**Hand-over after customer visit: bath and shower column**

The customer supplies bathroom refitters. They replace old bath taps on tiled walls and want one product that fills the bath and gives a full shower: a wall-mounted mixer column with bath spout, overhead rain shower and hand shower. One hand should set flow and temperature, and the user picks one of the three outlets.

- **Volume and cost:** 20,000 a year; factory cost up to 90 euros.
- **Wall:** two G1/2 female pipes at 150 mm centres, up to 10 mm out in spacing. The mixer may have to stand up to 5 mm further off the tiles than planned. Screws into the tiles are allowed.
- **Reach:** spout outlet at least 130 mm from the wall, to clear the bath rim. Rain centred at least 400 mm from the wall; nothing beyond 650 mm.
- **Height:** rain head at least 1,200 mm above the spout outlet; the whole column at most 1,650 mm tall.
- **Rain head:** at least 180 mm across, tilting 10 degrees each way. Its arm swings aside at least 45 degrees each way without tools, and stays there against a 5 N push at the head.
- **Hand shower:** standard G1/2 hose, 1.5 m. Height adjustable over 500 mm with one hand, at 25 N or less. Bath water must not be drawn back into the mains.
- **Flow at 3 bar:** bath 20 l/min, shower 12 l/min.
- **Supply:** 0.5 to 10 bar, hot water to 80 °C, 16 bar test ahead of the valve.
- **Handling loads:** 50 N on the control, 100 N at the spout's end, 50 N on the hand-shower holder.
- **Mass:** at most 6.5 kg, for light partition walls.
- **Look:** bright, easily wiped.

We are a normal fittings works: machining, presswork, plastics and rubber moulding, foundry, pressure die casting, tube work, polishing, plating and assembly. Suppliers cover forgings, valves, thermostats, hoses, glass, electronics, seals, springs, fasteners and laser cutting.

**Design reasoning**

**What the bathroom asks**

1. **Two pressure zones.** Everything ahead of the mixing valve sees 16 bar on test. On the full face of a 35 mm cartridge that is 1.6 MPa × 962 mm² = 1,540 N. The showers lie behind the valve and are always open, so they see only what their jets hold back, until limescale blocks these (decision 14).

2. **Long levers.** 100 N at the spout's end, 114 mm from its swivel, makes 11.4 Nm. The rain head, taken as 1 kg full of water, hangs 396 mm from the riser and makes 4 Nm.

**Hanging on pipes that are never quite right**

3. **Eccentric connectors, 12 mm offset.** For a 10 mm spacing error each turns 5 mm sideways, which shifts the mixer's height by only 1.1 mm. The wall post's upright slots give 2.4 mm each way.

4. **Stand-off.** The wall covers screw along the eccentrics and follow the tiles for 7.5 mm. The bracket arm slides 7 mm outward on its post.

**Three outlets from one lever**

5. **A 35 mm ceramic cartridge, bought,** gives 25 degrees of lift and 45 degrees to each side. Its M38 nut takes the 1,540 N: on 6 mm of engaged thread that is under 5 MPa in shear.

6. **A rotary three-way diverter above the mixer.** A pull-up diverter held by water pressure is cheaper. At 0.5 bar a 10 mm seat gives only 4 N to hold it, and it still chooses between just two outlets. The rotary cartridge has a detent and needs no pressure.

7. **Separate mixer and diverter bodies.** One casting would need hot, cold, mixed and three outlet ways in one core pack. The diverter plugs into the mixer with two O-rings, is keyed by two flats, and is drawn down by the hollow connector that also carries the spout. Both bodies are cast brass CC754S, because their ways turn corners that drills can't reach.

8. **Ways.** The spout's port is 8.5 mm (57 mm²); hose and riser have 7 mm. A check valve in the hose elbow stops bath water from going back.

**A riser that lets the arm swing**

9. **Two pipes.** With a one-piece riser, swinging the head would also turn the slider and hand shower. So the lower pipe, 24 × 1.5 mm brass, stays fixed and the upper one turns in a sleeve. The lower pipe's 21 mm bore is already the tapping size for M22 × 1.

10. **Upper pipe, 20 × 1 mm brass.** Its section modulus is 270 mm³, so the head's 4 Nm gives 15 MPa. Both bends have a 30 mm radius, for one bending tool.

11. **Keeping the arm in and still.** Three O-rings seal its foot. If the outlet were blocked at 10 bar, 1 MPa × 284 mm² = 284 N would push it out; a keeper screw standing 1.6 mm deep in a groove holds it, at about 65 MPa on the groove's flank, under half the brass's proof stress. A hand screw drops its cone into one of five dimples, 30 degrees apart, and one turn frees it.

12. **Fixed height.** A telescope would suit more rooms, but adds a second long polished overlap and a clamp. The cost aim decides against it.

**Showers light enough for the arm and the price**

13. **ABS rather than metal.** Two 1 mm stainless discs of 180 mm would weigh only 0.4 kg, so mass doesn't settle it. Cost does: a moulded shell carries its thread boss, ribs and seats from one tool. The head is 202 mm across and tilts on a 30 mm brass ball.

14. **Sixty 1.3 mm jets, 80 mm².** At 18 l/min the water leaves at 3.8 m/s, about 0.15 bar with a discharge coefficient of 0.7. Flow grows with the root of supply pressure, so a 10 bar supply gives about 0.5 bar. On the 188 mm mat that is 1,390 N, too much for a rim weld alone on a flat 3 mm plate. Limescale could also block every jet above a bather, and a 10 bar supply then puts 27,800 N on the mat. So 144 ribs, 12 × 1.6 mm, pass through the mat and are welded to the plate. Sixty would part near 6 bar by estimate: 16,700 N on 1,150 mm², or 14.5 MPa. The 144 have 2,760 mm² and see 10 MPa at 10 bar, with the rim's weld left out of both sums. The widest field between ribs and rim is 20 mm square, which gives 0.31 × 1 MPa × (20/2.5)² = 20 MPa in the 2.5 mm shell. At 80 °C ABS keeps only about half its strength, so these welds could part near 7 bar. The head needs more weld area, a plastic for higher heat or a relief valve, and then a test with every jet plugged at 10 bar and 80 °C. The hand shower is open too: 4,420 N on its 75 mm mat is 38 MPa on its six ribs, so it needs more ribs or a rim weld shown to carry the rest. Showers are leak-tested with water flowing.

**One hand on the slider**

15. **Push button and wedge.** A clamping knob needs a second hand to hold the slider. Here a spring pushes an acetal wedge up a 20 degree ramp and a rubber pad onto the pipe. Load on the slider draws the wedge tighter. The spring gives about 15 N at rest and 18 N pressed (1.2 N/mm × 12.5 and 15.3 mm).

**Making, at 20,000 a year**

- Mixer body, diverter body, spout: gravity die cast on sand cores, machined, polished, plated. Even walls, draft, stock on the seats.
- Lever, knob, wall post: zinc die castings, with 1 degree of draft in the handles' square sockets.
- Elbow and eccentrics: forged brass, turned.
- Union and cartridge nuts, nipples, connectors, sleeve, arm, ball: brass bar, turned; hexagon sockets broached in the waterways.
- Covers: drawn stainless sheet, 0.6 mm.
- Pipes: sawn and tapped, or mandrel bent and soldered.
- Shower shells, plates, the rain head's nut, slider, cradle: moulded ABS, with weld faces kept free of plating.
- Mats and pad: compression moulded.
- Bought: both cartridges, check valve, aerator insert, hose, seals, screws.

**Assembly**

1. Screw the inlet nipples, with their nuts on, into the mixer.
2. Seat the diverter and draw it down with the spout connector.
3. Fit cartridges, nuts, dome cap, lever and knob.
4. Fit elbow, check valve, spout and aerator; leak-test.
5. Braze arm and lock boss to the sleeve; solder the upper pipe and the hand screw's handle; plate. Build the slider and weld both showers.
6. Put slider, riser union and sleeve on the lower pipe.
7. Join riser to diverter; plug in the upper pipe; fit keeper and hand screw.
8. On site: eccentrics, wall covers, post and its cover; then the column as one; last rain head, hose and hand shower.

**Check against the brief**

- One-hand control and three outlets: met (decisions 5 and 6).
- Pipe spacing and stand-off: met (decisions 3 and 4).
- Spout outlet: met, 156 mm from the wall with the spout straight ahead.
- Rain centre: met, 451 mm. Furthest point: met, 551 mm at the worst tilt.
- Rain head height: met, about 1,290 mm at its lowest edge, fully tilted. Column: met, 1,470 mm.
- Rain head: met, 202 mm and 15 degrees each way.
- Arm: met for swing; it locks at 30 and 60 degrees to each side. The 5 N push is to be tested: at the head's far rim, 496 mm from the riser, it makes 2.5 Nm, which is 310 N at the 8 mm groove radius and 82 MPa in the screw. The small dimples are the likely limit.
- Hand shower: hose met, G1/2 and 1.5 m; travel met, 650 mm. Button force about 18 N, to be tested.
- Backflow: the check valve guards the hose; to be tested.
- Bath flow: missed. The estimate is 18 to 19 l/min against 20; to be tested. Before release the mixing cartridge and aerator insert must be changed for freer ones, so that the whole way loses 1 − (18/20)² = 19% less pressure at equal flow. Which pair does that has to be worked out from the suppliers' flow curves; it may cost a larger cartridge and body.
- Shower flow: to be tested; the jets take little.
- 0.5 to 10 bar, 80 °C and the 16 bar test: to be tested, once both showers are strengthened (decision 14).
- Control, 50 N: under 30 MPa in the lever's blade; the cartridge's own stops are to be tested.
- Spout, 100 N: to be tested. Against its swing stop, 11.4 Nm at 12.4 mm is 920 N, about 108 MPa on the lug's end face.
- Holder, 50 N: the slider's grip is to be tested.
- Mass: estimated at 5.8 kg with the whole hose; to be weighed.
- Look: met by chrome on most of what shows; the spray faces and the slider's cap stay grey, for welding and bonding.
- Cost: not costed; parts, finishing and assembly must be priced against the 90 euros before release. ABS showers and slider, sheet covers, fixed height and bought cartridges serve it.
- Not yet in the model: it still lacks the freer mixing cartridge and aerator insert, and the showers' strengthening.

**Trade-offs I accept**

- The button's 0.09 mm press fit is within moulding scatter; its moulds must be matched.
- Three ABS threads are cut after moulding, an extra operation each.
- The wall covers' thread is cut in flat sheet, with no collar.
- The riser union can be parted only with the column off the wall.

design.py (build123d, millimetres) builds the pieces and their assembly, and ends with product, the parts list, where each made piece names the folder of its shop programs. Its other words: bodies: what moves as one, the first standing still; joins: how the copies of a body hold; joints: a tree, each at 0 in the pose drawn; after: joints that move first; holds_by: the pair that keeps a setting, or hand, or load; lifts_off: kept on by its weight, or free to be pulled out; stops: copies that meet at the end of a range; loops: pins that close a linkage; springs: their two ends; order: each copy with the way it comes from, and how far; show: about six seconds of the product at work; stands: false if it is held, hung or bolted down; mounted: what a wall, door or bench holds; comes_out: pulls right out; along: threaded on before the wire is fixed; flexes: a piece that bends as the hinge; yearly: how many are made in a year; spec: the ratings, loads, sizes and flows of such a product; turn: leaves its place by turning. Part 1 of 3:

FILE: design.py
"""Wall-mounted bath and shower mixer column with rain head and hand shower."""

from collections import namedtuple
from math import atan, cos, degrees, radians, sin, tan

from build123d import *


# Heights count from the mixer's axis, "out" from the riser's axis into the room (-y).
MIXER_HEIGHT = 149.5  # over the spout's outlet
WALL = 55  # behind the riser's axis

# Threads: G is ISO 228, M is ISO 261
Thread = namedtuple("Thread", "d pitch core")
G12, G34 = Thread(20.955, 1.814, 19), Thread(26.441, 1.814, 24.5)
M4, M5, M8 = Thread(4, 0.7, 3.3), Thread(5, 0.8, 4.2), Thread(8, 1.25, 6.8)
M16, M18, M22, M24, M26 = (Thread(d, 1, d - 1) for d in (16, 18, 22, 24, 26))
M38, M42 = Thread(38, 1.5, 36.5), Thread(42, 1.5, 40.5)  # threads in ABS are cut after moulding
RELIEF, G12_RELIEF, G34_RELIEF = 3, 18.2, 23.6
CORD, GLAND, GLAND_DEPTH = 2, 2.8, 1.5  # O-rings are squeezed by a quarter
PORT_DEPTH, STUD = 10, 8.5  # sealed ports, and their studs that go in with thread lock
PLAY, LEAD, RING_LEAD, PORT_LEAD = 0.1, 0.5, 0.8, 0.6
SQUARE_R, SOCKET_DRAFT = 0.5, 1  # corners of the cartridges' squares, and draft of the handles' sockets
KEY, ELBOW_KEY, RISER_KEY, SWIVEL_KEY_L = 10, 6, 12, 14  # hexagon sockets in the waterways
SPANNER_HOLE = (3, 4)  # for a pin spanner
SEAL, SEAL_SET = 2, 1.7  # flat union seals, free and squeezed
WASHER, WASHER_SET = 3.5, 3  # shower and aerator washers, likewise
KEEPER_L, KEEPER_SEAT_D, KEEPER_GAP = 5, 8, 0.4  # a keeper is an M4 screw that seats on its head, and stands clear in a swivel's groove
DIRECTOR = [(0.4, 0), (0.05, 0.3)]  # wide, high at root and tip: the 60 degree ridge that starts an ultrasonic weld, drawn into the piece on which it melts

# Mixer body
INLETS, BODY_H, END_R, END_TAPER, BODY_BACK, BODY_WALL = 150, 46, 16.5, 17, 18, 3.5
BARREL_D, BARREL_END = 45, 56.5
BODY_FRONT = [(96, 1.5), (BARREL_D / 2, 20, 14)]  # radius from the barrel's axis, out, blend
PAD, PAD_SIZE, PAD_BACK, WASHER_SEAT_D = 22, (45, 37), 1, 33
SPIGOT_D, SPIGOT_NOSE, SPIGOT_STEP, LEDGE = 25, 23, -3, -15  # stepped, so that the lower O-ring passes the port untouched
FLOOR, CARTRIDGE_D, CARTRIDGE_TOP = 24, 35, 50  # seat of the 35 mm ceramic cartridge
SUPPLY_PORTS, SUPPLY_D = [(-7.5, -5), (7.5, -5)], 7  # hot, cold
MIXED_PORT, MIXED_D = (0, 6), 9
PEGS, PEG_HOLE = [(-9.5, 9), (9.5, 9)], (3.5, 2.5)
INLET_BOSS = 12
INDEX_D, INDEX_FLATS, INDEX_H = 30, 27, 3  # a collar with two flats keys the diverter in a recess of the mixer
RECESS_D, RECESS_FLATS, RECESS_H, RECESS_R = INDEX_D + 0.6, INDEX_FLATS + PLAY, INDEX_H + 0.5, 3.5

# Mixing cartridge and lever
PIVOT, LIFT, SWING, STEM, STEM_END = 53.5, 25, 45, 9, 82
DISC_FACE, DISC_TOP, DISC_D, STEM_ARM = 32, 45, 26.6, 12
STROKE = STEM_ARM * sin(radians(LIFT))
NUT_L, NUT_BORE, DOME_TOP, DOME_MOUTH = 11, 25.4, 67.5, 32.5
HUB_D, HUB_FRONT, HUB_BACK, HUB_BORE = 46.4, 88, (62, 66), 42.4  # the rim's low and high side
CREASE, TIP, TIP_R, BLADE_T, BLADE_W, EDGE_R = -10, (100.5, -89), 13.5, 4, 43.5, 0.8
LEVER_SCREW, SOCKET_MOUTH, PLUG_D, PLUG_HEAD_D = 74, 69, 6.5, 9

# Wall unions
UNION_AF, UNION_L, LIP, NECK_D, FLANGE_D, FLANGE_T = 30, 17, 2.5, 22, 24, 2.5
UNION_GAP = 0.5
ECCENTRIC_FACE = BODY_BACK + UNION_GAP + LIP + FLANGE_T + SEAL_SET
OFFSET, WEB, WEB_FLOOR, ECCENTRIC_L, ECCENTRIC_BORE = 12, (22, WALL - ECCENTRIC_FACE), 2, 47, 18
SHEET, COVER_R = 0.6, 2.5
WALL_COVER = (62, 19, G34.d)  # across, high, hole; the eccentric's thread lets it follow the wall for 7.5 mm

# Diverter
COLUMN_D, COLUMN_TOP, OUTLET_TOP, DIVERTER = 32, 95.5, 105, 71
FRONT_BOSS, REAR_BOSS = (31, 31, 6), (23, 19, 2.5)  # across, long, blend
SPIGOT_END, SPIGOT_SHOULDER, WINDOW = LEDGE + 0.5, SPIGOT_STEP + 0.5, (11, 1.5, 11.5)
NOSE_RING, SPIGOT_RING = -9, 15
DUCTS = [  # radius, from y, to y, from z, to z
    (8.5, -9, -3, 1.5, 27), (12.5, -13, -3, 26, 54), (13, -14, -4.5, 53, 64),  # up from the mixer, to the cartridge's side
    (8.5, 0, 9, -4, 27), (12.5, 0, 13, 26, 54), (9, 0, 5, 53, 67.5)]  # down to the spout, from behind the cartridge's floor
OUTLET_BORE, OUTLET_FLOOR, RISER_WAY, RISER_WAY_D = 17, 87, (-4.3, 2.3, 71.5), 7  # drilled down to the riser's port
SELECTOR_D, SELECTOR_FLOOR, SELECTOR_TOP, SELECTOR_RING = 24, 3, 23, 17.5
SELECTOR_THREAD, SELECTOR_LEAD, SELECTOR_PEG, SELECTOR_PEG_HOLE = 21.5, 20, (0, 9.5), (3, 2)
SELECTOR_NUT = (FRONT_BOSS[1] - SELECTOR_TOP, 13.4)  # long, bore
SELECTOR_PORTS = [(270, 8.5, 7.5), (30, 7, 11), (150, 7, 7.5)]  # to the spout, hose and riser: angle, across, deep under the floor
BASE_SEAL, BASE_SEAL_SET, BASE_FOOT_D = 1.5, 1.2, 4  # free and squeezed; three feet set the squeeze
ROTOR_FACE, ROTOR_D, ROTOR_T, ROTOR_ROOM, WAY_R, WAY_D, SPINDLE_D, SPINDLE_SQUARE = 6, 22, 2, 15, 6.2, 8.5, 8.5, 6
KNOB_D, KNOB_BACK, KNOB_L, KNOB_SOCKET = 32, 31.5, 23, (9, 18)
PEG_AT, PEG_D, PEG_SEAT, PEG_TOP, PEG_ANGLES = 15.5, 10, 15, 24, (90, 210, 330)
PEG_STUD, PEG_RELIEF = 6, 1.4  # the lower two are set with thread lock; the top one, over the set screw, unscrews by hand
ELBOW_AT, ELBOW_D, ELBOW_LEG, ELBOW_END = 37, 23, 16, 28.5
ELBOW_FLANGE, ELBOW_ROOT, ELBOW_THROAT, ELBOW_WAY = 2, 10.6, 7.5, 8.5
ELBOW_BORE, ELBOW_NOSE = 15, 13  # stepped, so that the O-ring passes the screw's hole untouched
ELBOW_SCREW, ELBOW_STEP, ELBOW_RING, ELBOW_SOCKET = 3.6, 7, 10.1, 13  # from the elbow's mouth
ELBOW_SPIGOT = ELBOW_FLANGE + ELBOW_SOCKET - 0.5
CHECK_D, CHECK_L, CHECK_BORE = 14, 16, 8  # the check valve keeps bath water out of the mains
ELBOW_MOUTH = ELBOW_AT - REAR_BOSS[1] - ELBOW_FLANGE

# Spout
SLIP_T, SPOUT_W, SPOUT_NECK_D, SPOUT_WALL, SPOUT_SWING = 1, 32, 31, 3, 90
SPOUT_TOP, SPOUT_HEEL, SPOUT_SLOPE, SPOUT_KNEE = -PAD - SLIP_T - PLAY, -111.5, 23.5, -81
MOUTH, MOUTH_TILT, NOSE = (100, -141), 10, 14.5
SWIVEL_D, SWIVEL_L, SWIVEL_RINGS, SWIVEL_SCREW, SWIVEL_STUD = 22, 27, (17, 22.5), 10, 16
SWIVEL_SCREW_SEAT = 14.5  # from the axis
SWIVEL_NOSE, SWIVEL_STEP = 21, 14  # stepped, so that the O-rings pass the screw's hole untouched
STOP_R, STOP_W, STOP_H, STOP_ANGLE, SLOT_W, SLOT_DEPTH = 12.4, 2.5, 4.5, 17, 3, 4  # a lug under the mixer, in a slot of the spout
SLOT_ANGLE = SPOUT_SWING + STOP_ANGLE - degrees((SLOT_W - STOP_W) / 2 / STOP_R)
AERATOR_IN, AERATOR_THREAD, AERATOR_OUT, AERATOR_FLATS, THROAT_D, INSERT = 4.5, 6, 6.5, (22, 3.5), 15, (20, 9.5)
AERATOR_SEAT = AERATOR_IN + WASHER_SET

# Riser and bracket
RISER_NUT_D, RISER_NUT, RISER_FLATS = 31, (96, 114.5), (29, 6.5)
NIPPLE_AT = OUTLET_TOP + SEAL_SET
PIPE_D, PIPE_WALL = 24, 1.5
PIPE = (NIPPLE_AT + FLANGE_T + LIP + UNION_GAP, 805)
PIPE_MOUTH, PIPE_RING, PIPE_THREAD, PIPE_NOSE, WATERWAY = (22.1, 5), 2.4, 15, 13, 13
SLEEVE_D, SLEEVE_L, SLEEVE_FLOOR = 28, 71, 13
BRACKET, ARM_D, ARM_SCREW, ARM_NECK_D, ARM_SEAT = 862, 24, 31, 18, 11  # the neck sits in the sleeve, so far from its axis
BRACKET_COVER = (58, 15, ARM_D + 0.3)
ARM_START, POST_D, POST_L, POST_ROOT, POST_TRAVEL = 7, 14, 42.5, 10.5, (-1.5, 7)  # the arm slides so far on the post, to suit the mixer's stand-off
POST_FLANGE, POST_SHOULDER, COVER_RING_ROOT = (56.4, 5), 5.5, 53.4  # an O-ring in the flange's rim holds the cover
WALL_SCREW_R, WALL_SCREW_ANGLES, WALL_SLOT = 19.5, (90, 210, 330), (9, 5)  # upright slots give 2.4 mm each way
LOCK, BOSS_D, BOSS, LOCK_KNOB, LOCK_D = 844.5, 13, (12, 26), (27, 37.5), 14
LOCK_PIN_D, LOCK_PIN_TOP = 5.5, 24
LOCK_PIN_BORE, LOCK_PIN_SEAT = 3.5, 6.2  # the pin's spigot leaves 3.5 mm to each face of the head, and its shoulder stands on a spot face
LOCK_ROOT, LOCK_HOLE, LOCK_RELIEF, BOSS_MOUTH, LOCK_PIN_FLOOR = 16, 8.6, 6.2, 2.5, -3
DIMPLE_D, DIMPLES, DRILL_POINT = 4, range(-60, 61, 30), 118  # the lock screw's cone drops into one of them
ARM_KEEPER = LOCK - 2  # it holds the upper pipe in while the lock screw is slack
FOOT_L, FOOT_RINGS, FOOT_BORE, SOLDER_LAP = 34, (4.5, 10, 15.5), 11, 15
FOOT_NOSE, FOOT_STEP = 19, 20.5  # stepped, so that the O-rings pass the lock screw's hole untouched
TUBE_D, TUBE_WALL, BEND_R, ARM_RISE, HEAD_TILT = 20, 1, 30, 3, 11
FOOT_AT = PIPE[1] + SLEEVE_FLOOR
UPRIGHT, REACH, DROP = 412, 317, 26  # straights of the upper pipe
ARM_NIPPLE_L, COLLAR = 22, (22, 4)

# Rain head: heights from its face
HEAD_D, HEAD_RIM, HEAD_CROWN, SHELL = 202, 16.5, 18.5, 2.5
HEAD_PAD, HEAD_NUT_D, HEAD_NUT_TOP, HEAD_FLATS = (55, 20.5), 48, 44, (45.5, 5)
BALL_D, BALL_AT, BALL_NECK, BALL_MOUTH, BALL_TILT = 30, 33, 18, 25, 15
BALL_BORE, BALL_FLAT = 11, 13.8  # small, so that the seat ring stays on the sphere at full tilt
SOCKET_D, SOCKET, SOCKET_AF, SOCKET_THREAD, SOCKET_SEAT = 24.5, (48.5, 67), 23, 10, 12.2
SEAT_RING, SEAT_AT, BOSS_TOP = (19, 3), 21.4, 33.5
PLATE_T, MAT_T, MAT_SET, NOZZLE_D, NOZZLE_OUT, JET_D = 3, 2, 1.6, 3.6, 2, 1.3
HEAD_PLATE_D, HEAD_SEAM, HEAD_MAT_D, HEAD_RIB_R = 196.8, 195.7, 188, 91
HEAD_NOZZLES = [(22, 6), (42, 12), (62, 18), (82, 24)]
HEAD_RIBS, WELD_RIB = [(16, 12), (32, 24), (52, 36), (72, 48), (82, 24)], (12, 1.6)  # ribs between the nozzles tie the plate to the shell: circle's radius, count; long, thick

# Slider and cradle: x from the riser's axis, heights from their own axis
SLIDER, SLIDER_D, SLIDER_END, SLIDER_MOUTH, SLIDER_BORE, CROWN = 613.5, 40.5, -47, 22, 36, 0.8
CAP_T, CRADLE_GAP, CRADLE_END, HOLDER = 2, 0.2, 66.5, 55.5
BUTTON_AT, BUTTON_D, BUTTON_TOP, BUTTON_TRAVEL = -24, 14, 29, 3
RAMP_AT, RAMP, WEDGE_W, WEDGE_TOP, WEDGE_FACE, WEDGE_STUD = -35, 20, 14, 11, -13.5, (10, 3, 5)  # the ramp is too steep to lock itself; the stud: across, grip, high
BRAKE_PAD, PAD_POCKET = (10, 18), 1.5  # wide, high; deep
SPRING_FLOOR, SPRING_SEAT, SPRING_D, SPRING_WIRE, SPRING_FREE, PAD_SQUEEZE = -15.5, 9, 9, 0.9, 37, 0.3
CAP_BACK, CAP_LAP, JOURNAL_D, END_PLAY, FRICTION_RING, FRICTION_SET = -1, 8, 8.4, 0.3, 34, 1.6
CRADLE_TILT, LUGS, LUG, RIB = (-2, 60), 3, (7.5, 14), 3  # the lugs' root and tip count from the slider's mouth
CONE, CONE_TAPER, CRADLE_SLOT = 22, 3, 16.5  # across at the slider's axis, degrees a side

# Hand shower and hose: heights from the slider's axis
HANDLE = [(23.5, 0, 35, 28), (68, -0.5, 33, 26.5), (112, 0, 29, 23.5), (156, 5.5, 28, 18), (200, 33, 36, 18)]  # height, out, wide, deep
HANDLE_WALL, HANDLE_CORE = 2.4, [(23.5, 0, 30, 23), (112, 0, 24, 19), (162, 0, 22.5, 18)]
ROSE, ROSE_TILT, ROSE_D, ROSE_BAND, ROSE_DEPTH = (53.5, 179), 38, 82, (83, 13), 37
ROSE_PLATE_D, ROSE_MAT_D, ROSE_BORE, FACE_PROUD, ROSE_NOZZLES = 79, 75, 72.5, 1, [(7, 6), (14, 12), (22, 18), (30, 24)]
ROSE_RIBS, ROSE_SEAM, ROSE_WALL, ROSE_MOUTH, ROSE_SHOULDER = [(18, 6)], 77.2, 2.6, 78.6, (65, 21)
BAFFLE_FOOT, BAFFLE_TOP, BAFFLE_T, BAFFLE_HOLE = 5.6, 22.5, 3.2, 24  # a cone in the ring carries the ribs
THROAT, THROAT_OUT = [(0, 157.2), (18, 157.8), (18, 186)], 19.5  # joins handle and dome: half wide, height; out
NECK_POCKET = [(10.5, 160), (14, 175), (14, 195)]
TAIL_T, TAIL_L = 2, 12.5
HOSE_D, HOSE_PITCH, HOSE_NUT, HOSE_END, END_NUT = 16, 3.5, (-12, 19.5), -190, (25, 14, 23)
SHEATH_BORE, HOSE_BORE, HOSE_CRIMP = 14.6, 9, -8


# ---------------------------------------------------------------- features

ADD, CUT, KEEP = Mode.ADD, Mode.SUBTRACT, Mode.INTERSECT
BASE = (Align.CENTER, Align.CENTER, Align.MIN)
SIDE = Plane((0, 0, 0), x_dir=(0, -1, 0), z_dir=(-1, 0, 0))  # sketches in (out, height)


def facing(origin, way):
    return Plane(origin, z_dir=way)


def outline(points, on=Plane.XY):
    """A face through points (u, v) or (u, v, corner radius)."""
    with BuildSketch(on) as sketch:
        Polygon(*[p[:2] for p in points], align=None)
        for u, v, radius in (p for p in points if len(p) > 2):
            fillet(sketch.vertices().sort_by_distance((u, v))[0], radius)
    return sketch.sketch


def turned(points, on=Plane.XY, mode=ADD):
    """Revolves points (radius, z) about the plane's normal."""
    revolve(on * outline(points, Plane.XZ), Axis(on.origin, on.z_dir), mode=mode)


def steps(start, *rows, on=Plane.XY, mode=ADD):
    """Cylinders in line from z = start: each row is (diameter, z where it ends)."""
    starts = [start] + [z for _, z in rows]
    corners = [(d / 2, z) for (d, end), begin in zip(rows, starts) for z in (begin, end)]
    turned([(0, start), *corners, (0, starts[-1])], on, mode)


def drilled(d, depth, on, start=0):
    """A hole along the plane's normal that ends in the drill's point."""
    turned([(0, start), (d / 2, start), (d / 2, depth), (0, depth + d / 2 / slope(DRILL_POINT / 2))], on, CUT)


def groove(root, z, width=GLAND, depth=4, on=Plane.XY):
    turned([(root / 2, z - width / 2), (root / 2 + depth, z - width / 2), (root / 2 + depth, z + width / 2), (root / 2, z + width / 2)], on, CUT)


def gland(bore, z):
    """The groove of an O-ring that seals in a bore."""
    groove(bore - 2 * GLAND_DEPTH, z)


def ring_bore(d, depth, on):
    """A counterbore with a lead-in wider than the O-ring that goes into it."""
    turned([(0, 0), (d / 2 + PORT_LEAD, 0), (d / 2, PORT_LEAD), (d / 2, depth), (0, depth)], on, CUT)


def port(thread, depth, on):
    """A tapped hole with a counterbore for the stud's O-ring."""
    ring_bore(thread.d + 1, GLAND, on)
    steps(GLAND, (thread.d, PORT_DEPTH), (thread.core, depth), on=on, mode=CUT)


def keeper_hole(seat, on):
    steps(0, (M4.d, seat), (KEEPER_SEAT_D, seat + 3), on=on, mode=CUT)


def stud(thread, length=STUD):
    """The thread for a port, below z = 0, with the O-ring's groove as its relief."""
    steps(-length, (thread.d, -GLAND), (thread.d + 1 - 2 * GLAND_DEPTH, 0))


def hexagon(across, z0, z1, mode=CUT):
    with BuildSketch(Plane.XY.offset(z0)) as sketch:
        RegularPolygon(across / 2, 6, major_radius=False)
    extrude(sketch.sketch, z1 - z0, mode=mode)


def square(across, z0, z1, taper=0, mode=ADD):
    with BuildSketch(Plane.XY.offset(z0)) as sketch:
        RectangleRounded(across, across, SQUARE_R)
    extrude(sketch.sketch, z1 - z0, taper=taper, mode=mode)


def square_socket(across, mouth, floor, roof):
    """Cast to size and cored on to the roof. The square's end seats on its floor, and the set screw draws one flat against its wall"""
    square(across + PLAY / 2, floor, mouth, -SOCKET_DRAFT, CUT)
    turned([(0, floor), (across / 2 - 0.8, floor), (across / 2 - 1, roof, SQUARE_R), (0, roof)], mode=CUT)


def flats(across, z0, z1, angle=0):
    """Two flats, facing +x and -x unless they are turned by an angle."""
    with Locations(Pos(0, 0, z0)), PolarLocations(across / 2 + 5, 2, angle):
        Box(10, 40, z1 - z0, align=BASE, mode=CUT)


def arc_slot(radius, angle, width, z):
    """A curved slot that reaches that angle to each side of +y."""
    with BuildSketch(Plane.XY.offset(z)) as sketch:
        SlotArc(Edge.make_circle(radius, start_angle=90 - angle, end_angle=90 + angle), width)
    return sketch.sketch


def rims(part, *places, on=Plane.XY):
    """The circular edges about the plane's normal at each (diameter, z)."""
    return [e for e in part.edges().filter_by(GeomType.CIRCLE) for d, z in places
            if abs(2 * e.radius - d) < 0.01 and (e.arc_center - on.offset(z).origin).length < 0.01]


def slope(angle):
    return tan(radians(angle))


def polar(radius, angle):
    return radius * cos(radians(angle)), radius * sin(radians(angle))


# ---------------------------------------------------------------- mixer

def body_outline(out, wall):
    """The mixer's section across its arms: round ends, joined by two flat arcs."""
    half = INLETS / 2 - (out + BODY_BACK) * slope(END_TAPER)
    dx, dz = polar(END_R - wall, 90 - 2 * degrees(atan((BODY_H / 2 - END_R) / half)))
    with BuildSketch(Plane.XZ.offset(out)) as sketch:
        with BuildLine():
            for way in (1, -1):
                ThreePointArc((-half - dx, way * dz), (0, way * (BODY_H / 2 - wall)), (half + dx, way * dz))
                ThreePointArc((way * (half + dx), dz), (way * (half + END_R - wall), 0), (way * (half + dx), -dz))
        make_face()
    return sketch.sketch


def mixer_skin(stock=0):
    with BuildPart() as skin:
        back, end = -BODY_BACK - stock, BARREL_END + stock
        turned([(0, back), (BODY_FRONT[0][0], back), *BODY_FRONT, (BARREL_D / 2, end), (0, end)], Plane.XZ)
        loft([body_outline(out, 0) for out in (-22, 62)], mode=KEEP)
        fillet(skin.edges(Select.NEW).filter_by(lambda e: e.bounding_box().max.Y < 0), 1.5)
    return skin.part


def mixer_chambers():
    """The hot and the cold chamber in the arms"""
    back, roof = BODY_BACK - BODY_WALL, FLOOR - 3
    with BuildPart() as rooms:
        turned([(0, -back), (96, -back), (96, -2.5), (29, 14.5, 15), (20, roof, 3), (0, roof)], Plane.XZ)
        loft([body_outline(out, BODY_WALL + 0.5) for out in (-22, 62)], mode=KEEP)
        with BuildSketch() as walls:
            Circle(SPIGOT_D / 2 + 3)
            Rectangle(4, 60)
            with Locations((0, back + 5)):
                Rectangle(SPIGOT_D, 20)
            with Locations((-INLETS / 2 - 8, BODY_BACK), (INLETS / 2 + 8, BODY_BACK)):
                RectangleRounded(42, 2 * INLET_BOSS, 4)
        extrude(amount=BODY_H, both=True, mode=CUT)
        with BuildSketch(Plane.XZ):
            with Locations((0, 14)):
                RectangleRounded(27, 30, 10)
        extrude(amount=FLOOR, mode=CUT)
        steps(PAD - RECESS_H - 3, (INDEX_D + 7, BODY_H), mode=CUT)
    return rooms.part

def make_mixer_body():
    with BuildPart() as body:
        add(mixer_skin())
        add(mixer_chambers(), mode=CUT)
        steps(FLOOR, (CARTRIDGE_D + 0.2, CARTRIDGE_TOP - 3.5), (M38.core, CARTRIDGE_TOP - 0.5), (M38.d, BARREL_END), on=Plane.XZ, mode=CUT)
        with BuildSketch(Plane.XY.offset(PAD)):
            with Locations((0, PAD_BACK)):
                SlotOverall(*PAD_SIZE)
        extrude(amount=2, mode=CUT)
        with BuildSketch(Plane.XY.offset(-PAD)):
            with Locations((0, BODY_BACK / 2)):
                SlotCenterToCenter(BODY_BACK, WASHER_SEAT_D, rotation=90)
        extrude(amount=-2, mode=CUT)
        extrude(arc_slot(STOP_R, STOP_ANGLE, STOP_W, -PAD), STOP_H, dir=(0, 0, -1))
        with BuildSketch(Plane.XY.offset(PAD)) as recess:
            Circle(RECESS_D / 2)
            Rectangle(2 * RECESS_D, RECESS_FLATS, mode=KEEP)
            fillet(recess.vertices().filter_by(lambda v: abs(v.Y) > 1), RECESS_R)
        extrude(amount=-RECESS_H, mode=CUT)
        ring_bore(M16.d + 1, GLAND, Plane.XY.offset(-PAD))
        steps(-PAD, (M16.d + 0.2, LEDGE), (SPIGOT_NOSE, SPIGOT_STEP), (SPIGOT_D, PAD), mode=CUT)
        chamfer(rims(body, (SPIGOT_NOSE, SPIGOT_STEP), (SPIGOT_D, PAD - RECESS_H)), RING_LEAD)
        for x in (-INLETS / 2, INLETS / 2):
            port(M18, INLET_BOSS + 1, facing((x, BODY_BACK, 0), (0, -1, 0)))
        for places, d, depth in ((SUPPLY_PORTS, SUPPLY_D, 4), ([MIXED_PORT], MIXED_D, 14), (PEGS, *PEG_HOLE)):
            for x, z in places:
                steps(0, (d, depth), on=facing((x, -FLOOR, z), (0, 1, 0)), mode=CUT)
    return body.part


def make_cartridge_housing():
    """Bought, with the fixed disc and the base seal."""
    with BuildPart() as housing:
        steps(FLOOR, (CARTRIDGE_D, CARTRIDGE_TOP), (25, PIVOT + 5))
        steps(DISC_FACE, (32, CARTRIDGE_TOP - 2), (22, PIVOT + 5), mode=CUT)
        with Locations(Pos(0, 0, FLOOR - 2)), Locations(*PEGS):
            Cylinder(PEG_HOLE[0] / 2 - PLAY, 2, align=BASE)
        with BuildSketch(Plane.XY.offset(FLOOR)):
            with Locations(*SUPPLY_PORTS):
                Circle(SUPPLY_D / 2)
            with Locations(MIXED_PORT):
                Circle(MIXED_D / 2)
        extrude(amount=5, mode=CUT)
        with BuildSketch(Plane.XY.offset(FLOOR + 4)):  # ports of the fixed disc
            Circle(10.5)
            Circle(5.5, mode=CUT)
            Polygon((0, 0), (-12, -3), (-12, -12), (12, -12), (12, -3), align=None, mode=KEEP)
            Rectangle(1.6, 30, mode=CUT)
            with Locations((0, 2.5)):
                SlotOverall(13, 8.5, rotation=90)
        extrude(amount=DISC_FACE - FLOOR - 4, mode=CUT)
    return housing.part


def make_cartridge_disc():
    """The moving disc and its driver, shut"""
    with BuildPart() as disc:
        with Locations((0, STROKE / 2, DISC_FACE)):
            Cylinder(DISC_D / 2, DISC_TOP - DISC_FACE, align=BASE)
        with BuildSketch(Plane.XY.offset(DISC_FACE)):
            with Locations((0, 4)):
                RectangleRounded(11, 16, 5)
        extrude(amount=4.5, mode=CUT)
        with Locations((0, 0, PIVOT - STEM_ARM - 3)):
            Box(6.2, 5.05, 10, align=BASE, mode=CUT)
        with Locations((7, STROKE / 2, DISC_TOP), (-7, STROKE / 2, DISC_TOP)):
            Box(2, 12, 1.5, align=BASE)
    return disc.part


def make_cartridge_carrier():
    """Turns the disc by two rails, and stops the stem at both ends of its lift"""
    with BuildPart() as carrier:
        steps(DISC_TOP + 0.05, (30, CARTRIDGE_TOP - 2.05), (22 - PLAY, PIVOT + 5))
        top = STEM / 2 / cos(radians(LIFT))
        slot = [(-STEM / 2, PIVOT + 6), (-STEM / 2, PIVOT), (-top - 2, PIVOT - 4), (-top - 2, DISC_TOP), (top + 1, DISC_TOP), (top + 1, PIVOT + 1 / slope(LIFT)), (top + 6 * slope(LIFT), PIVOT + 6)]
        extrude(outline(slot, Plane.YZ), STEM / 2 + PLAY, both=True, mode=CUT)
        with Locations((7, 0, DISC_TOP), (-7, 0, DISC_TOP)):
            Box(2 + PLAY, 12 + STROKE, 1.6, align=BASE, mode=CUT)
        steps(-10, (3.05, 10), on=facing((0, 0, PIVOT), (1, 0, 0)), mode=CUT)
    return carrier.part


def make_cartridge_stem():
    """The 9 mm square stem, its pivot pin and the finger that drives the disc"""
    with BuildPart() as stem:
        square(STEM, PIVOT - 2.5, STEM_END)
        with Locations((0, 0, PIVOT - STEM_ARM)):
            Box(6, 1.8, STEM_ARM, align=BASE)
            Cylinder(2.5, 6, rotation=(0, 90, 0))
        steps(-9.5, (3, 9.5), on=facing((0, 0, PIVOT), (1, 0, 0)))
    return stem.part


def spanner_holes(thread, bore):
    return [polar((thread.core + bore) / 4, 45 + 90 * k) for k in range(4)]


def ring_nut(thread, length, bore):
    """A cartridge's retaining ring, with holes for a pin spanner"""
    d, depth = SPANNER_HOLE
    with BuildPart() as nut:
        steps(0, (thread.d, length))
        chamfer(rims(nut, (thread.d, 0), (thread.d, length)), LEAD)
        steps(0, (bore, length), mode=CUT)
        with Locations(Pos(0, 0, length - depth)), Locations(*spanner_holes(thread, bore)):
            Cylinder(d / 2, depth, align=BASE, mode=CUT)
    return nut.part


def make_cartridge_nut():
    return ring_nut(M38, NUT_L, NUT_BORE)


DOME_THREAD = CARTRIDGE_TOP + NUT_L - BARREL_END + 0.3


def make_dome_cap():
    """A band of a sphere about the stem's pivot, on which the lever's hub rides."""
    with BuildPart() as cap:
        with Locations((0, 0, PIVOT - BARREL_END)):
            Sphere(BARREL_D / 2)
        Cylinder(BARREL_D, DOME_TOP - BARREL_END, align=BASE, mode=KEEP)
        steps(0, (M38.d, DOME_THREAD), (M38.core, DOME_THREAD + 2.4), (DOME_MOUTH, DOME_TOP - BARREL_END), mode=CUT)
    return cap.part


def lever_casting():
    """z is out, y is up."""
    low, high = HUB_BACK
    with BuildPart() as lever:
        with BuildSketch(Plane.XY.offset(TIP[0])):
            with Locations((0, TIP[1] + TIP_R)):
                Circle(TIP_R)
            with Locations((0, -5)):
                Rectangle(BLADE_W, 1)
            make_hull()
        extrude(amount=low - TIP[0], taper=1)
        blade = [(-4, HUB_FRONT), (CREASE, HUB_FRONT), (TIP[1], TIP[0]), (TIP[1] - 1, TIP[0] - BLADE_T + 0.5), (-20, HUB_FRONT - BLADE_T + 1, 22), (-4, 66)]
        extrude(outline(blade, Plane.YZ), HUB_D, both=True, mode=KEEP)
        turned([(0, low), (HUB_D / 2 - (HUB_FRONT - low) * slope(0.6), low), (HUB_D / 2, HUB_FRONT), (0, HUB_FRONT)])
        front = lever.faces().filter_by(lambda f: f.normal_at().Z > 0.9)
        fillet([e for f in front for e in f.edges() if e.bounding_box().size.Y > 0.01], EDGE_R)
        turned([(0, low), (HUB_BORE / 2, low), (HUB_BORE / 2 - 1, HUB_FRONT - 3, 1.5), (0, HUB_FRONT - 3)], mode=CUT)
        extrude(outline([(-HUB_D / 2, low), (HUB_D / 2, high), (HUB_D / 2, low - 1), (-HUB_D / 2, low - 1)], Plane.YZ), HUB_D, both=True, mode=CUT)
        with BuildSketch(Plane.XY.offset(HUB_FRONT - 3)):  # socket
            RectangleRounded(14.5, 14.5, 3)
            with Locations((0, -7)):
                RectangleRounded(10, 8, 2)
        extrude(amount=SOCKET_MOUTH - HUB_FRONT + 3, taper=1)
        square_socket(STEM, SOCKET_MOUTH, STEM_END, HUB_FRONT - 3)
    return lever.part


def make_lever():
    with BuildPart() as lever:
        add(lever_casting())
        steps(0, (M5.d, 14), (PLUG_D, HUB_D / 2 + 1), on=facing((0, 0, LEVER_SCREW), (0, -1, 0)), mode=CUT)
    return lever.part


def make_lever_plug():
    """Its bead snaps behind the hub's wall"""
    r = PLUG_D / 2
    with BuildPart() as plug:
        turned([(0, -4.4), (r - 0.4, -4.4), (r + 0.35, -3.1), (r, -2.7), (r, 0), (PLUG_HEAD_D / 2, 0), (PLUG_HEAD_D / 2 - 0.1, 1.5, 1), (0, 1.5)])
        turned([(0, -4.4), (2.1, -4.4), (1.9, 0), (0, 0)], mode=CUT)
    return plug.part


# ---------------------------------------------------------------- wall unions

def make_inlet_nipple():
    """"""
    neck = UNION_GAP + LIP
    with BuildPart() as nipple:
        stud(M18)
        steps(0, (NECK_D, neck), (FLANGE_D, neck + FLANGE_T))
        chamfer(rims(nipple, (M18.d, -STUD)), LEAD)
        steps(-STUD, (KEY + 0.2, neck + FLANGE_T), mode=CUT)
        hexagon(KEY, -STUD, neck + FLANGE_T)
    return nipple.part


def make_inlet_nut():
    """G3/4 union nut."""
    with BuildPart() as nut:
        turned([(0, 0), (UNION_AF / 2 - 0.5, 0), (18, 2), (18, UNION_L - 2), (UNION_AF / 2 - 0.5, UNION_L), (0, UNION_L)])
        hexagon(UNION_AF, 0, UNION_L, KEEP)
        steps(0, (NECK_D + 0.2, LIP), (G34.core, LIP + RELIEF), (G34.d, UNION_L), mode=CUT)
    return nut.part


def eccentric_web():
    """Its flanks take the union nut's spanner."""
    with BuildSketch() as web:
        with Locations((0, OFFSET / 2)):
            SlotCenterToCenter(OFFSET, UNION_AF, rotation=90)
    return web.sketch


def make_eccentric():
    """G3/4 for the union nut, G1/2 for the wall pipe"""
    stub = Plane((0, OFFSET, 0))
    with BuildPart() as eccentric:
        steps(0, (G34.d, WEB[0] - RELIEF), (G34_RELIEF, WEB[0]))
        chamfer(rims(eccentric, (G34.d, 0)), 1)
        extrude(Pos(0, 0, WEB[0]) * eccentric_web(), WEB[1] - WEB[0])
        steps(WEB[1], (G12_RELIEF, WEB[1] + RELIEF), (G12.d, ECCENTRIC_L), on=stub)
        chamfer(eccentric.faces().sort_by(Axis.Z)[-1].edges(), 1)
        steps(0, (ECCENTRIC_BORE, WEB[1] - WEB_FLOOR), mode=CUT)
        steps(WEB[0] + WEB_FLOOR, (WATERWAY, ECCENTRIC_L), on=stub, mode=CUT)
    return eccentric.part


def cover(d, height, hole):
    """A drawn cup, open at z = 0."""
    with BuildPart() as cup:
        turned([(hole / 2, height), (d / 2, height, COVER_R), (d / 2, 0), (d / 2 - SHEET, 0),
                (d / 2 - SHEET, height - SHEET, COVER_R - SHEET), (hole / 2, height - SHEET)])
    return cup.part


def make_wall_cover():
    return cover(*WALL_COVER)


# ---------------------------------------------------------------- diverter

SELECTOR = Plane((0, 0, DIVERTER), x_dir=(1, 0, 0), z_dir=(0, -1, 0))
REAR_PORT = facing((0, REAR_BOSS[1], DIVERTER), (0, -1, 0))


def diverter_skin(stock=0):
    with BuildPart() as skin:
        steps(PAD, (COLUMN_D, COLUMN_TOP))
        for (d, length, blend), way in ((FRONT_BOSS, -1), (REAR_BOSS, 1)):
            steps(0, (d, length + stock), on=facing((0, 0, DIVERTER), (0, way, 0)))
            fillet(skin.edges(Select.NEW).filter_by(lambda e: e.center().Y * way > 1), blend)
    return skin.part


def diverter_ducts():
    """Cored waterways"""
    with BuildPart() as ducts:
        for radius, y0, y1, z0, z1 in DUCTS:
            with BuildSketch(Plane.XY.offset(z0)) as duct:
                Circle(radius)
                with Locations((0, (y0 + y1) / 2)):
                    Rectangle(30, y1 - y0, mode=KEEP)
                fillet(duct.vertices().filter_by(lambda v: min(abs(v.Y - y0), abs(v.Y - y1)) < 0.01), 2)
            extrude(amount=z1 - z0)
        with BuildSketch(Plane.XZ.offset(5)):
            with Locations((0, (WINDOW[1] + WINDOW[2]) / 2)):
                RectangleRounded(WINDOW[0], WINDOW[2] - WINDOW[1], 3)
        extrude(amount=20)
    return ducts.part


def floor_holes():
    """The three ports and the peg's hole, drilled in the cartridge's flat floor: place, across, deep"""
    holes = [(polar(WAY_R, angle), d, depth) for angle, d, depth in SELECTOR_PORTS] + [(SELECTOR_PEG, *SELECTOR_PEG_HOLE)]
    return [(SELECTOR.from_local_coords((*place, SELECTOR_FLOOR)), d, depth) for place, d, depth in holes]


def make_diverter_body():
    with BuildPart() as body:
        add(diverter_skin())
        steps(SPIGOT_END, (SPIGOT_NOSE - PLAY, SPIGOT_SHOULDER), (SPIGOT_D - PLAY, PAD - INDEX_H), (INDEX_D, PAD))
        flats(INDEX_FLATS, PAD - INDEX_H, PAD, 90)
        steps(COLUMN_TOP, (G34_RELIEF, COLUMN_TOP + RELIEF), (G34.d, OUTLET_TOP))  # G3/4 for the riser nut
        chamfer(rims(body, (SPIGOT_NOSE - PLAY, SPIGOT_END), (G34.d, OUTLET_TOP)), 1)
        gland(SPIGOT_NOSE, NOSE_RING)
        gland(SPIGOT_D, SPIGOT_RING)
        add(diverter_ducts(), mode=CUT)
        steps(SPIGOT_END, (M16.d, SPIGOT_END + PORT_DEPTH), (M16.core, SPIGOT_END + PORT_DEPTH + 2), mode=CUT)
        steps(OUTLET_FLOOR, (OUTLET_BORE, OUTLET_TOP), mode=CUT)
        steps(SELECTOR_FLOOR, (SELECTOR_D, SELECTOR_LEAD), (M26.core, SELECTOR_THREAD), (M26.d, FRONT_BOSS[1]), on=SELECTOR, mode=CUT)
        chamfer(rims(body, (SELECTOR_D, SELECTOR_LEAD), on=SELECTOR), LEAD - PLAY)
        for place, d, depth in floor_holes():
            steps(0, (d, depth), on=facing(place, (0, 1, 0)), mode=CUT)
        steps(0, (RISER_WAY_D, OUTLET_FLOOR - RISER_WAY[2]), on=Plane(RISER_WAY), mode=CUT)
        port(M16, PORT_DEPTH + 1.5, REAR_PORT)
    return body.part


SELECTOR_WAYS = [polar(WAY_R, angle) for angle, _, _ in SELECTOR_PORTS]
SELECTOR_FEET = [polar(SELECTOR_PEG[1], angle + 60) for angle, _, _ in SELECTOR_PORTS]


def make_selector_shell():
    """Bought three-way cartridge with its detent: water enters by its side and leaves by its base."""
    base = SELECTOR_FLOOR + BASE_SEAL_SET
    with BuildPart() as shell:
        steps(base, (SELECTOR_D - PLAY, SELECTOR_TOP), (13, KNOB_BACK + 1))
        with Locations(Pos(0, 0, SELECTOR_FLOOR)), Locations(*SELECTOR_FEET):
            Cylinder(BASE_FOOT_D / 2, BASE_SEAL_SET, align=BASE)
        steps(0, (SELECTOR_PEG_HOLE[0] - 2 * PLAY, SELECTOR_PEG_HOLE[1] - 0.4), on=facing((*SELECTOR_PEG, SELECTOR_FLOOR), (0, 0, -1)))
        gland(SELECTOR_D, SELECTOR_RING)
        steps(ROTOR_FACE, (ROTOR_D, ROTOR_ROOM), (SPINDLE_D + PLAY, KNOB_BACK + 1), mode=CUT)
        with Locations((0, -SELECTOR_D / 2, ROTOR_FACE + ROTOR_T)):
            Box(18, 14, ROTOR_ROOM - ROTOR_FACE - ROTOR_T, align=BASE, mode=CUT)
        with Locations(Pos(0, 0, base)), Locations(*SELECTOR_WAYS):
            Cylinder(WAY_D / 2, ROTOR_FACE - base, align=BASE, mode=CUT)
    return shell.part


def make_selector_seal():
    """The cartridge's base seal, which parts each port from the others and from the inlet"""
    with BuildPart() as seal:
        with BuildSketch():
            Circle(SELECTOR_D / 2 - PLAY)
            with Locations(*SELECTOR_WAYS):
                Circle(WAY_D / 2, mode=CUT)
            with Locations(*SELECTOR_FEET):
                Circle(BASE_FOOT_D / 2, mode=CUT)
        extrude(amount=BASE_SEAL / 2, both=True)
    return seal.part


def make_selector_rotor():
    """Its one hole stands over the spout's port"""
    with BuildPart() as rotor:
        steps(ROTOR_FACE, (ROTOR_D - PLAY, ROTOR_FACE + ROTOR_T), (5, ROTOR_ROOM - 2), (11, ROTOR_ROOM - 0.05), (SPINDLE_D, KNOB_BACK + 3))
        with Locations((*SELECTOR_WAYS[0], ROTOR_FACE)):
            Cylinder(WAY_D / 2, ROTOR_T, align=BASE, mode=CUT)
        square(SPINDLE_SQUARE, KNOB_BACK + 3, KNOB_BACK + KNOB_SOCKET[1])
    return rotor.part


def make_diverter_nut():
    return ring_nut(M26, *SELECTOR_NUT)


def knob_casting():
    roof, mouth = KNOB_L - 2.5, KNOB_SOCKET[0]
    with BuildPart() as knob:
        turned([(0, 0), (KNOB_D / 2, 0), (KNOB_D / 2 - KNOB_L * slope(1), KNOB_L, 1), (0, KNOB_L)])
        turned([(7, mouth), (7.3, roof, 0.5), (13.3, roof, 0.8), (14, 0), (0, 0), (0, mouth)], mode=CUT)
        with BuildSketch(Plane.XY.offset(roof + 0.5)):  # pads for the pegs
            with PolarLocations(PEG_SEAT - PEG_STUD + 2.9, 3, PEG_ANGLES[0]):
                RectangleRounded(6, 9, 1)
        extrude(amount=PEG_AT - 5.5 - roof, taper=1)
        square_socket(SPINDLE_SQUARE, *KNOB_SOCKET, roof)
    return knob.part


def make_knob():
    with BuildPart() as knob:
        add(knob_casting())
        for angle in PEG_ANGLES:
            steps(8, (M4.d, PEG_SEAT), (PEG_D, KNOB_D), on=facing((0, 0, PEG_AT), (*polar(1, angle), 0)), mode=CUT)
        steps(0, (M4.d, 8), on=facing((0, 0, PEG_AT), (0, 1, 0)), mode=CUT)  # the set screw lies under the top peg
    return knob.part


def make_knob_peg():
    with BuildPart() as peg:
        steps(-PEG_STUD, (M4.d, -PEG_RELIEF), (3, 0), (PEG_D - PLAY, PEG_TOP - PEG_SEAT))
        chamfer(rims(peg, (M4.d, -PEG_STUD), (PEG_D - PLAY, PEG_TOP - PEG_SEAT)), LEAD)
    return peg.part


def make_elbow_connector():
    """"""
    with BuildPart() as connector:
        stud(M16)
        steps(0, (ELBOW_D, ELBOW_FLANGE), (ELBOW_BORE - PLAY, ELBOW_FLANGE + ELBOW_STEP - 0.3), (ELBOW_NOSE - PLAY, ELBOW_SPIGOT))
        chamfer(rims(connector, (M16.d, -STUD), (ELBOW_NOSE - PLAY, ELBOW_SPIGOT)), LEAD)
        groove(ELBOW_ROOT, ELBOW_FLANGE + ELBOW_SCREW, M4.d + 0.2)
        gland(ELBOW_NOSE, ELBOW_FLANGE + ELBOW_RING)
        steps(-STUD, (ELBOW_KEY + 0.2, ELBOW_SPIGOT), mode=CUT)
        hexagon(ELBOW_KEY, -STUD, ELBOW_SPIGOT)
    return connector.part


ELBOW_INLET = facing((0, -ELBOW_MOUTH, 0), (0, 1, 0))
ELBOW_OUTLET = facing((0, 0, -ELBOW_END), (0, 0, 1))
ELBOW_LOCK = facing((0, ELBOW_SCREW - ELBOW_MOUTH, 0), (1, 0, 0))


def elbow_skin():
    r = ELBOW_D / 2
    with BuildPart() as skin:
        steps(-ELBOW_LEG, (ELBOW_D, 0))
        steps(0, (ELBOW_D, ELBOW_MOUTH), on=ELBOW_INLET)
        Sphere(r, rotation=(0, 90, 0))
    return skin.part

def make_hose_elbow():
    with BuildPart() as elbow:
        add(elbow_skin())
        steps(-ELBOW_END, (G12.d, -ELBOW_LEG - RELIEF), (G12_RELIEF, -ELBOW_LEG))  # G1/2 for the hose
        chamfer(rims(elbow, (G12.d, -ELBOW_END)), 1)
        steps(0, (ELBOW_BORE, ELBOW_STEP), (ELBOW_NOSE, ELBOW_SOCKET), (ELBOW_THROAT, ELBOW_MOUTH), on=ELBOW_INLET, mode=CUT)
        chamfer(rims(elbow, (ELBOW_NOSE, ELBOW_STEP), on=ELBOW_INLET), RING_LEAD)
        drilled(ELBOW_WAY, ELBOW_END + 5, ELBOW_OUTLET)
        steps(0, (CHECK_D, CHECK_L), on=ELBOW_OUTLET, mode=CUT)
        steps(0, (M4.d, ELBOW_D), on=ELBOW_LOCK, mode=CUT)
    return elbow.part


# ---------------------------------------------------------------- spout

OUTLET = Plane((0, -MOUTH[0], MOUTH[1]), x_dir=(1, 0, 0), z_dir=(0, *polar(1, 90 - MOUTH_TILT)))  # z runs into the nose
SPOUT_LOCK = facing((0, 0, -PAD - SWIVEL_SCREW), (0, 1, 0))


def make_spout_connector():
    """Draws the diverter down into the mixer (25 Nm), and carries the spout"""
    with BuildPart() as connector:
        stud(M16, SWIVEL_STUD)
        steps(0, (SWIVEL_D - PLAY, SWIVEL_STEP - 0.5), (SWIVEL_NOSE - PLAY, SWIVEL_L))
        chamfer(rims(connector, (M16.d, -SWIVEL_STUD), (SWIVEL_NOSE - PLAY, SWIVEL_L)), LEAD)
        groove(2 * (SWIVEL_SCREW_SEAT - KEEPER_L - KEEPER_GAP), SWIVEL_SCREW - PLAY, M4.d + 2 * PLAY)
        for z in SWIVEL_RINGS:
            gland(SWIVEL_NOSE, z)
        steps(-SWIVEL_STUD, (KEY + 0.2, SWIVEL_L), mode=CUT)
        hexagon(KEY, SWIVEL_L - SWIVEL_KEY_L, SWIVEL_L)
    return connector.part


def make_slip_washer():
    with BuildPart() as washer:
        with BuildSketch():
            Circle(SPOUT_W / 2)
            Circle(SWIVEL_D / 2 + 0.15, mode=CUT)
            add(arc_slot(STOP_R - 1, STOP_ANGLE, SLOT_W + 2, 0), mode=CUT)
        extrude(amount=SLIP_T)
    return washer.part


def spout_form(wall=0, stock=0):
    """The spout's skin or, with a wall, the waterway in it."""
    r, knee, half = SPOUT_NECK_D / 2 - wall, SPOUT_KNEE - 1.5 * wall, SPOUT_W / 2 - wall
    top = SPOUT_TOP + stock if not wall else -PAD - SWIVEL_L - 5
    with BuildPart() as form:
        turned([(0, top), (r, top), (r, knee + wall * slope(SPOUT_SLOPE) * 2, 18 + wall), (r + 110, knee + 2 * wall * slope(SPOUT_SLOPE) - 110 * slope(SPOUT_SLOPE)), (r + 110, -160), (0, -160)])
        with BuildSketch():
            with Locations((0, -70)):
                SlotCenterToCenter(140, 2 * (half + 0.01 * bool(wall)), rotation=90)
        extrude(amount=-170, mode=KEEP)
        with BuildSketch(OUTLET.offset(3 * wall + 2 if wall else -stock)):
            with Locations((0, 100 - NOSE + wall)):
                RectangleRounded(2 * half + 0.4, 200, 13.5 - wall)
        extrude(amount=170, mode=KEEP)
        belly = [(-20, SPOUT_HEEL), (30, SPOUT_HEEL, 30), (83.5, -134, 6), (86, -150), (86, -170), (-20, -170)]
        loft([Pos(x, -wall / 2 - rise / 2, wall + rise) * outline(belly, SIDE) for x, rise in ((-17, 1.5), (0, 0), (17, 1.5))], mode=CUT)
    return form.part


def spout_waterway():
    """"""
    with BuildPart() as room:
        add(spout_form(SPOUT_WALL))
        steps(-PAD - SWIVEL_L - 8, (SWIVEL_D - 3, SPOUT_TOP))
        steps(0, (THROAT_D, AERATOR_SEAT + 5), on=OUTLET)
    return room.part


def make_spout():
    with BuildPart() as spout:
        add(spout_form())
        add(spout_waterway(), mode=CUT)
        steps(-PAD - SWIVEL_L - 1, (SWIVEL_NOSE, -PAD - SWIVEL_STEP), (SWIVEL_D, SPOUT_TOP), mode=CUT)
        chamfer(rims(spout, (SWIVEL_NOSE, -PAD - SWIVEL_STEP), (SWIVEL_D, SPOUT_TOP)), LEAD - PLAY)
        extrude(arc_slot(STOP_R, SLOT_ANGLE, SLOT_W, SPOUT_TOP), SLOT_DEPTH, dir=(0, 0, -1), mode=CUT)
        keeper_hole(SWIVEL_SCREW_SEAT, SPOUT_LOCK)
        steps(0, (M24.d, AERATOR_THREAD), (M24.core, AERATOR_SEAT), on=OUTLET, mode=CUT)  # M24 x 1 aerator seat, EN 246
    return spout.part


def make_aerator_housing():
    with BuildPart() as housing:
        steps(-AERATOR_OUT, (M24.d, AERATOR_IN))
        chamfer(rims(housing, (M24.d, -AERATOR_OUT), (M24.d, AERATOR_IN)), LEAD)
        steps(-AERATOR_OUT, (INSERT[0] - 2, AERATOR_IN - INSERT[1]), (INSERT[0] + 0.2, AERATOR_IN), mode=CUT)
        flats(AERATOR_FLATS[0], -AERATOR_OUT, AERATOR_FLATS[1] - AERATOR_OUT)
    return housing.part


def make_aerator_insert():
    with BuildPart() as insert:
        with BuildSketch():
            Circle(INSERT[0] / 2)
            with Locations((0, 0)), PolarLocations(3.2, 6):
                Circle(1.3, mode=CUT)
            with PolarLocations(6.4, 12, 15):
                Circle(1.3, mode=CUT)
        extrude(amount=-INSERT[1])
    return insert.part


# ---------------------------------------------------------------- riser

PLUG_THREAD = PIPE_MOUTH[1] + 2


def pipe_plug(land, on):
    """Screws into an end of the lower pipe with thread lock, and seals by an O-ring in the pipe's counterbore"""
    steps(0, (PIPE_MOUTH[0] - PLAY, land), (M22.core - 0.5, PLUG_THREAD), (M22.d, PIPE_NOSE), on=on)
    groove(PIPE_MOUTH[0] - 2 * GLAND_DEPTH, PIPE_RING, on=on)


def make_riser_nipple():
    """"""
    start = PIPE[0] - NIPPLE_AT
    with BuildPart() as nipple:
        steps(0, (FLANGE_D, FLANGE_T), (PIPE_MOUTH[0] - PLAY, start))
        pipe_plug(PIPE_MOUTH[1], Plane.XY.offset(start))
        chamfer(rims(nipple, (M22.d, start + PIPE_NOSE)), LEAD)
        steps(0, (RISER_KEY + 0.2, start + PIPE_NOSE), mode=CUT)
        hexagon(RISER_KEY, 0, start + PIPE_NOSE)
    return nipple.part


RISER_NUT_L, RISER_LIP = RISER_NUT[1] - RISER_NUT[0], NIPPLE_AT + FLANGE_T - RISER_NUT[0]


def make_riser_nut():
    """G3/4 union nut."""
    with BuildPart() as nut:
        steps(0, (RISER_NUT_D, RISER_NUT_L))
        chamfer(nut.edges().filter_by(GeomType.CIRCLE), LEAD)
        steps(0, (G34.d, RISER_LIP - RELIEF), (G34.core, RISER_LIP), (PIPE_MOUTH[0] + PLAY, RISER_LIP + LIP), (PIPE_D + 2, RISER_NUT_L), mode=CUT)
        flats(RISER_FLATS[0], RISER_NUT_L - RISER_FLATS[1], RISER_NUT_L)
    return nut.part


PIPE_L = PIPE[1] - PIPE[0]


def make_lower_pipe():
    with BuildPart() as pipe:
        steps(0, (PIPE_D, PIPE_L))
        for end in (Plane.XY, facing((0, 0, PIPE_L), (0, 0, -1))):
            ring_bore(*PIPE_MOUTH, end)
            steps(0, (M22.d, PIPE_THREAD), (PIPE_D - 2 * PIPE_WALL, PIPE_L / 2), on=end, mode=CUT)
    return pipe.part


SLEEVE_LOCK = facing((0, 0, LOCK - PIPE[1]), (1, 0, 0))
SLEEVE_KEEPER, SLEEVE_ARM = (facing((0, 0, z - PIPE[1]), (0, 1, 0)) for z in (ARM_KEEPER, BRACKET))
ARM_KEEPER_SEAT = LOCK_ROOT / 2 + KEEPER_GAP + KEEPER_L


def make_sleeve():
    with BuildPart() as sleeve:
        steps(0, (SLEEVE_D, SLEEVE_L))
        pipe_plug(PIPE_MOUTH[1] - 0.3, facing((0, 0, 0), (0, 0, -1)))
        nose, mouth, step = (FOOT_NOSE + PLAY) / 2, (TUBE_D + PLAY) / 2, SLEEVE_FLOOR + FOOT_STEP - 0.5
        turned([(0, SLEEVE_FLOOR), (nose, SLEEVE_FLOOR), (nose, step - 1.5), (mouth, step), (mouth, SLEEVE_L), (0, SLEEVE_L)], mode=CUT)
        steps(-PIPE_NOSE, (WATERWAY, SLEEVE_FLOOR), mode=CUT)
        chamfer(rims(sleeve, (M22.d, -PIPE_NOSE), (SLEEVE_D, 0), (SLEEVE_D, SLEEVE_L), (TUBE_D + PLAY, SLEEVE_L)), LEAD)
        steps(0, (LOCK_HOLE, BOSS[0]), (BOSS_D + PLAY, SLEEVE_D), on=SLEEVE_LOCK, mode=CUT)
        steps(ARM_SEAT, (ARM_NECK_D + PLAY, SLEEVE_D), on=SLEEVE_ARM, mode=CUT)
        keeper_hole(ARM_KEEPER_SEAT, SLEEVE_KEEPER)
    return sleeve.part


def make_lock_boss():
    with BuildPart() as boss:
        steps(0, (BOSS_D, BOSS[1] - BOSS[0]))
        chamfer(boss.edges().filter_by(GeomType.CIRCLE), LEAD)
        steps(0, (LOCK_HOLE, BOSS_MOUTH), (M8.d, BOSS[1] - BOSS[0]), mode=CUT)
    return boss.part


LOCK_CONE = [(r, LOCK_ROOT / 2 + (r - DIMPLE_D / 2) / slope(DRILL_POINT / 2)) for r in (0.6, M8.d / 2)]
LOCK_PIN_AT = sum(LOCK_KNOB) / 2
LOCK_PIN_HOLE = facing((0, 0, LOCK_PIN_AT), (0, 1, 0))


def make_lock_screw():
    """z counts from the riser's axis."""
    with BuildPart() as screw:
        turned([(0, LOCK_CONE[0][1]), *LOCK_CONE, (0, LOCK_CONE[1][1])])
        steps(LOCK_CONE[1][1], (M8.d, LOCK_KNOB[0] - RELIEF), (LOCK_RELIEF, LOCK_KNOB[0]), (LOCK_D, LOCK_KNOB[1]))
        chamfer(rims(screw, (LOCK_D, LOCK_KNOB[0]), (LOCK_D, LOCK_KNOB[1])), LEAD)
        steps(LOCK_PIN_FLOOR, (LOCK_PIN_BORE, LOCK_PIN_SEAT), (LOCK_PIN_D + PLAY, LOCK_D), on=LOCK_PIN_HOLE, mode=CUT)
    return screw.part


def make_lock_pin():
    """z counts from the lock screw's axis."""
    spigot, end = LOCK_PIN_BORE - PLAY, LOCK_PIN_FLOOR + LEAD
    with BuildPart() as pin:
        steps(end, (spigot, LOCK_PIN_SEAT), (LOCK_PIN_D, LOCK_PIN_TOP))
        chamfer(rims(pin, (spigot, end), (LOCK_PIN_D, LOCK_PIN_TOP)), LEAD)
    return pin.part


ARM_LOCK = facing((0, 0, ARM_SCREW), (0, 1, 0))
POST_GROOVE = (ARM_SCREW + POST_TRAVEL[0] - M4.d / 2, ARM_SCREW + POST_TRAVEL[1] + M4.d / 2)
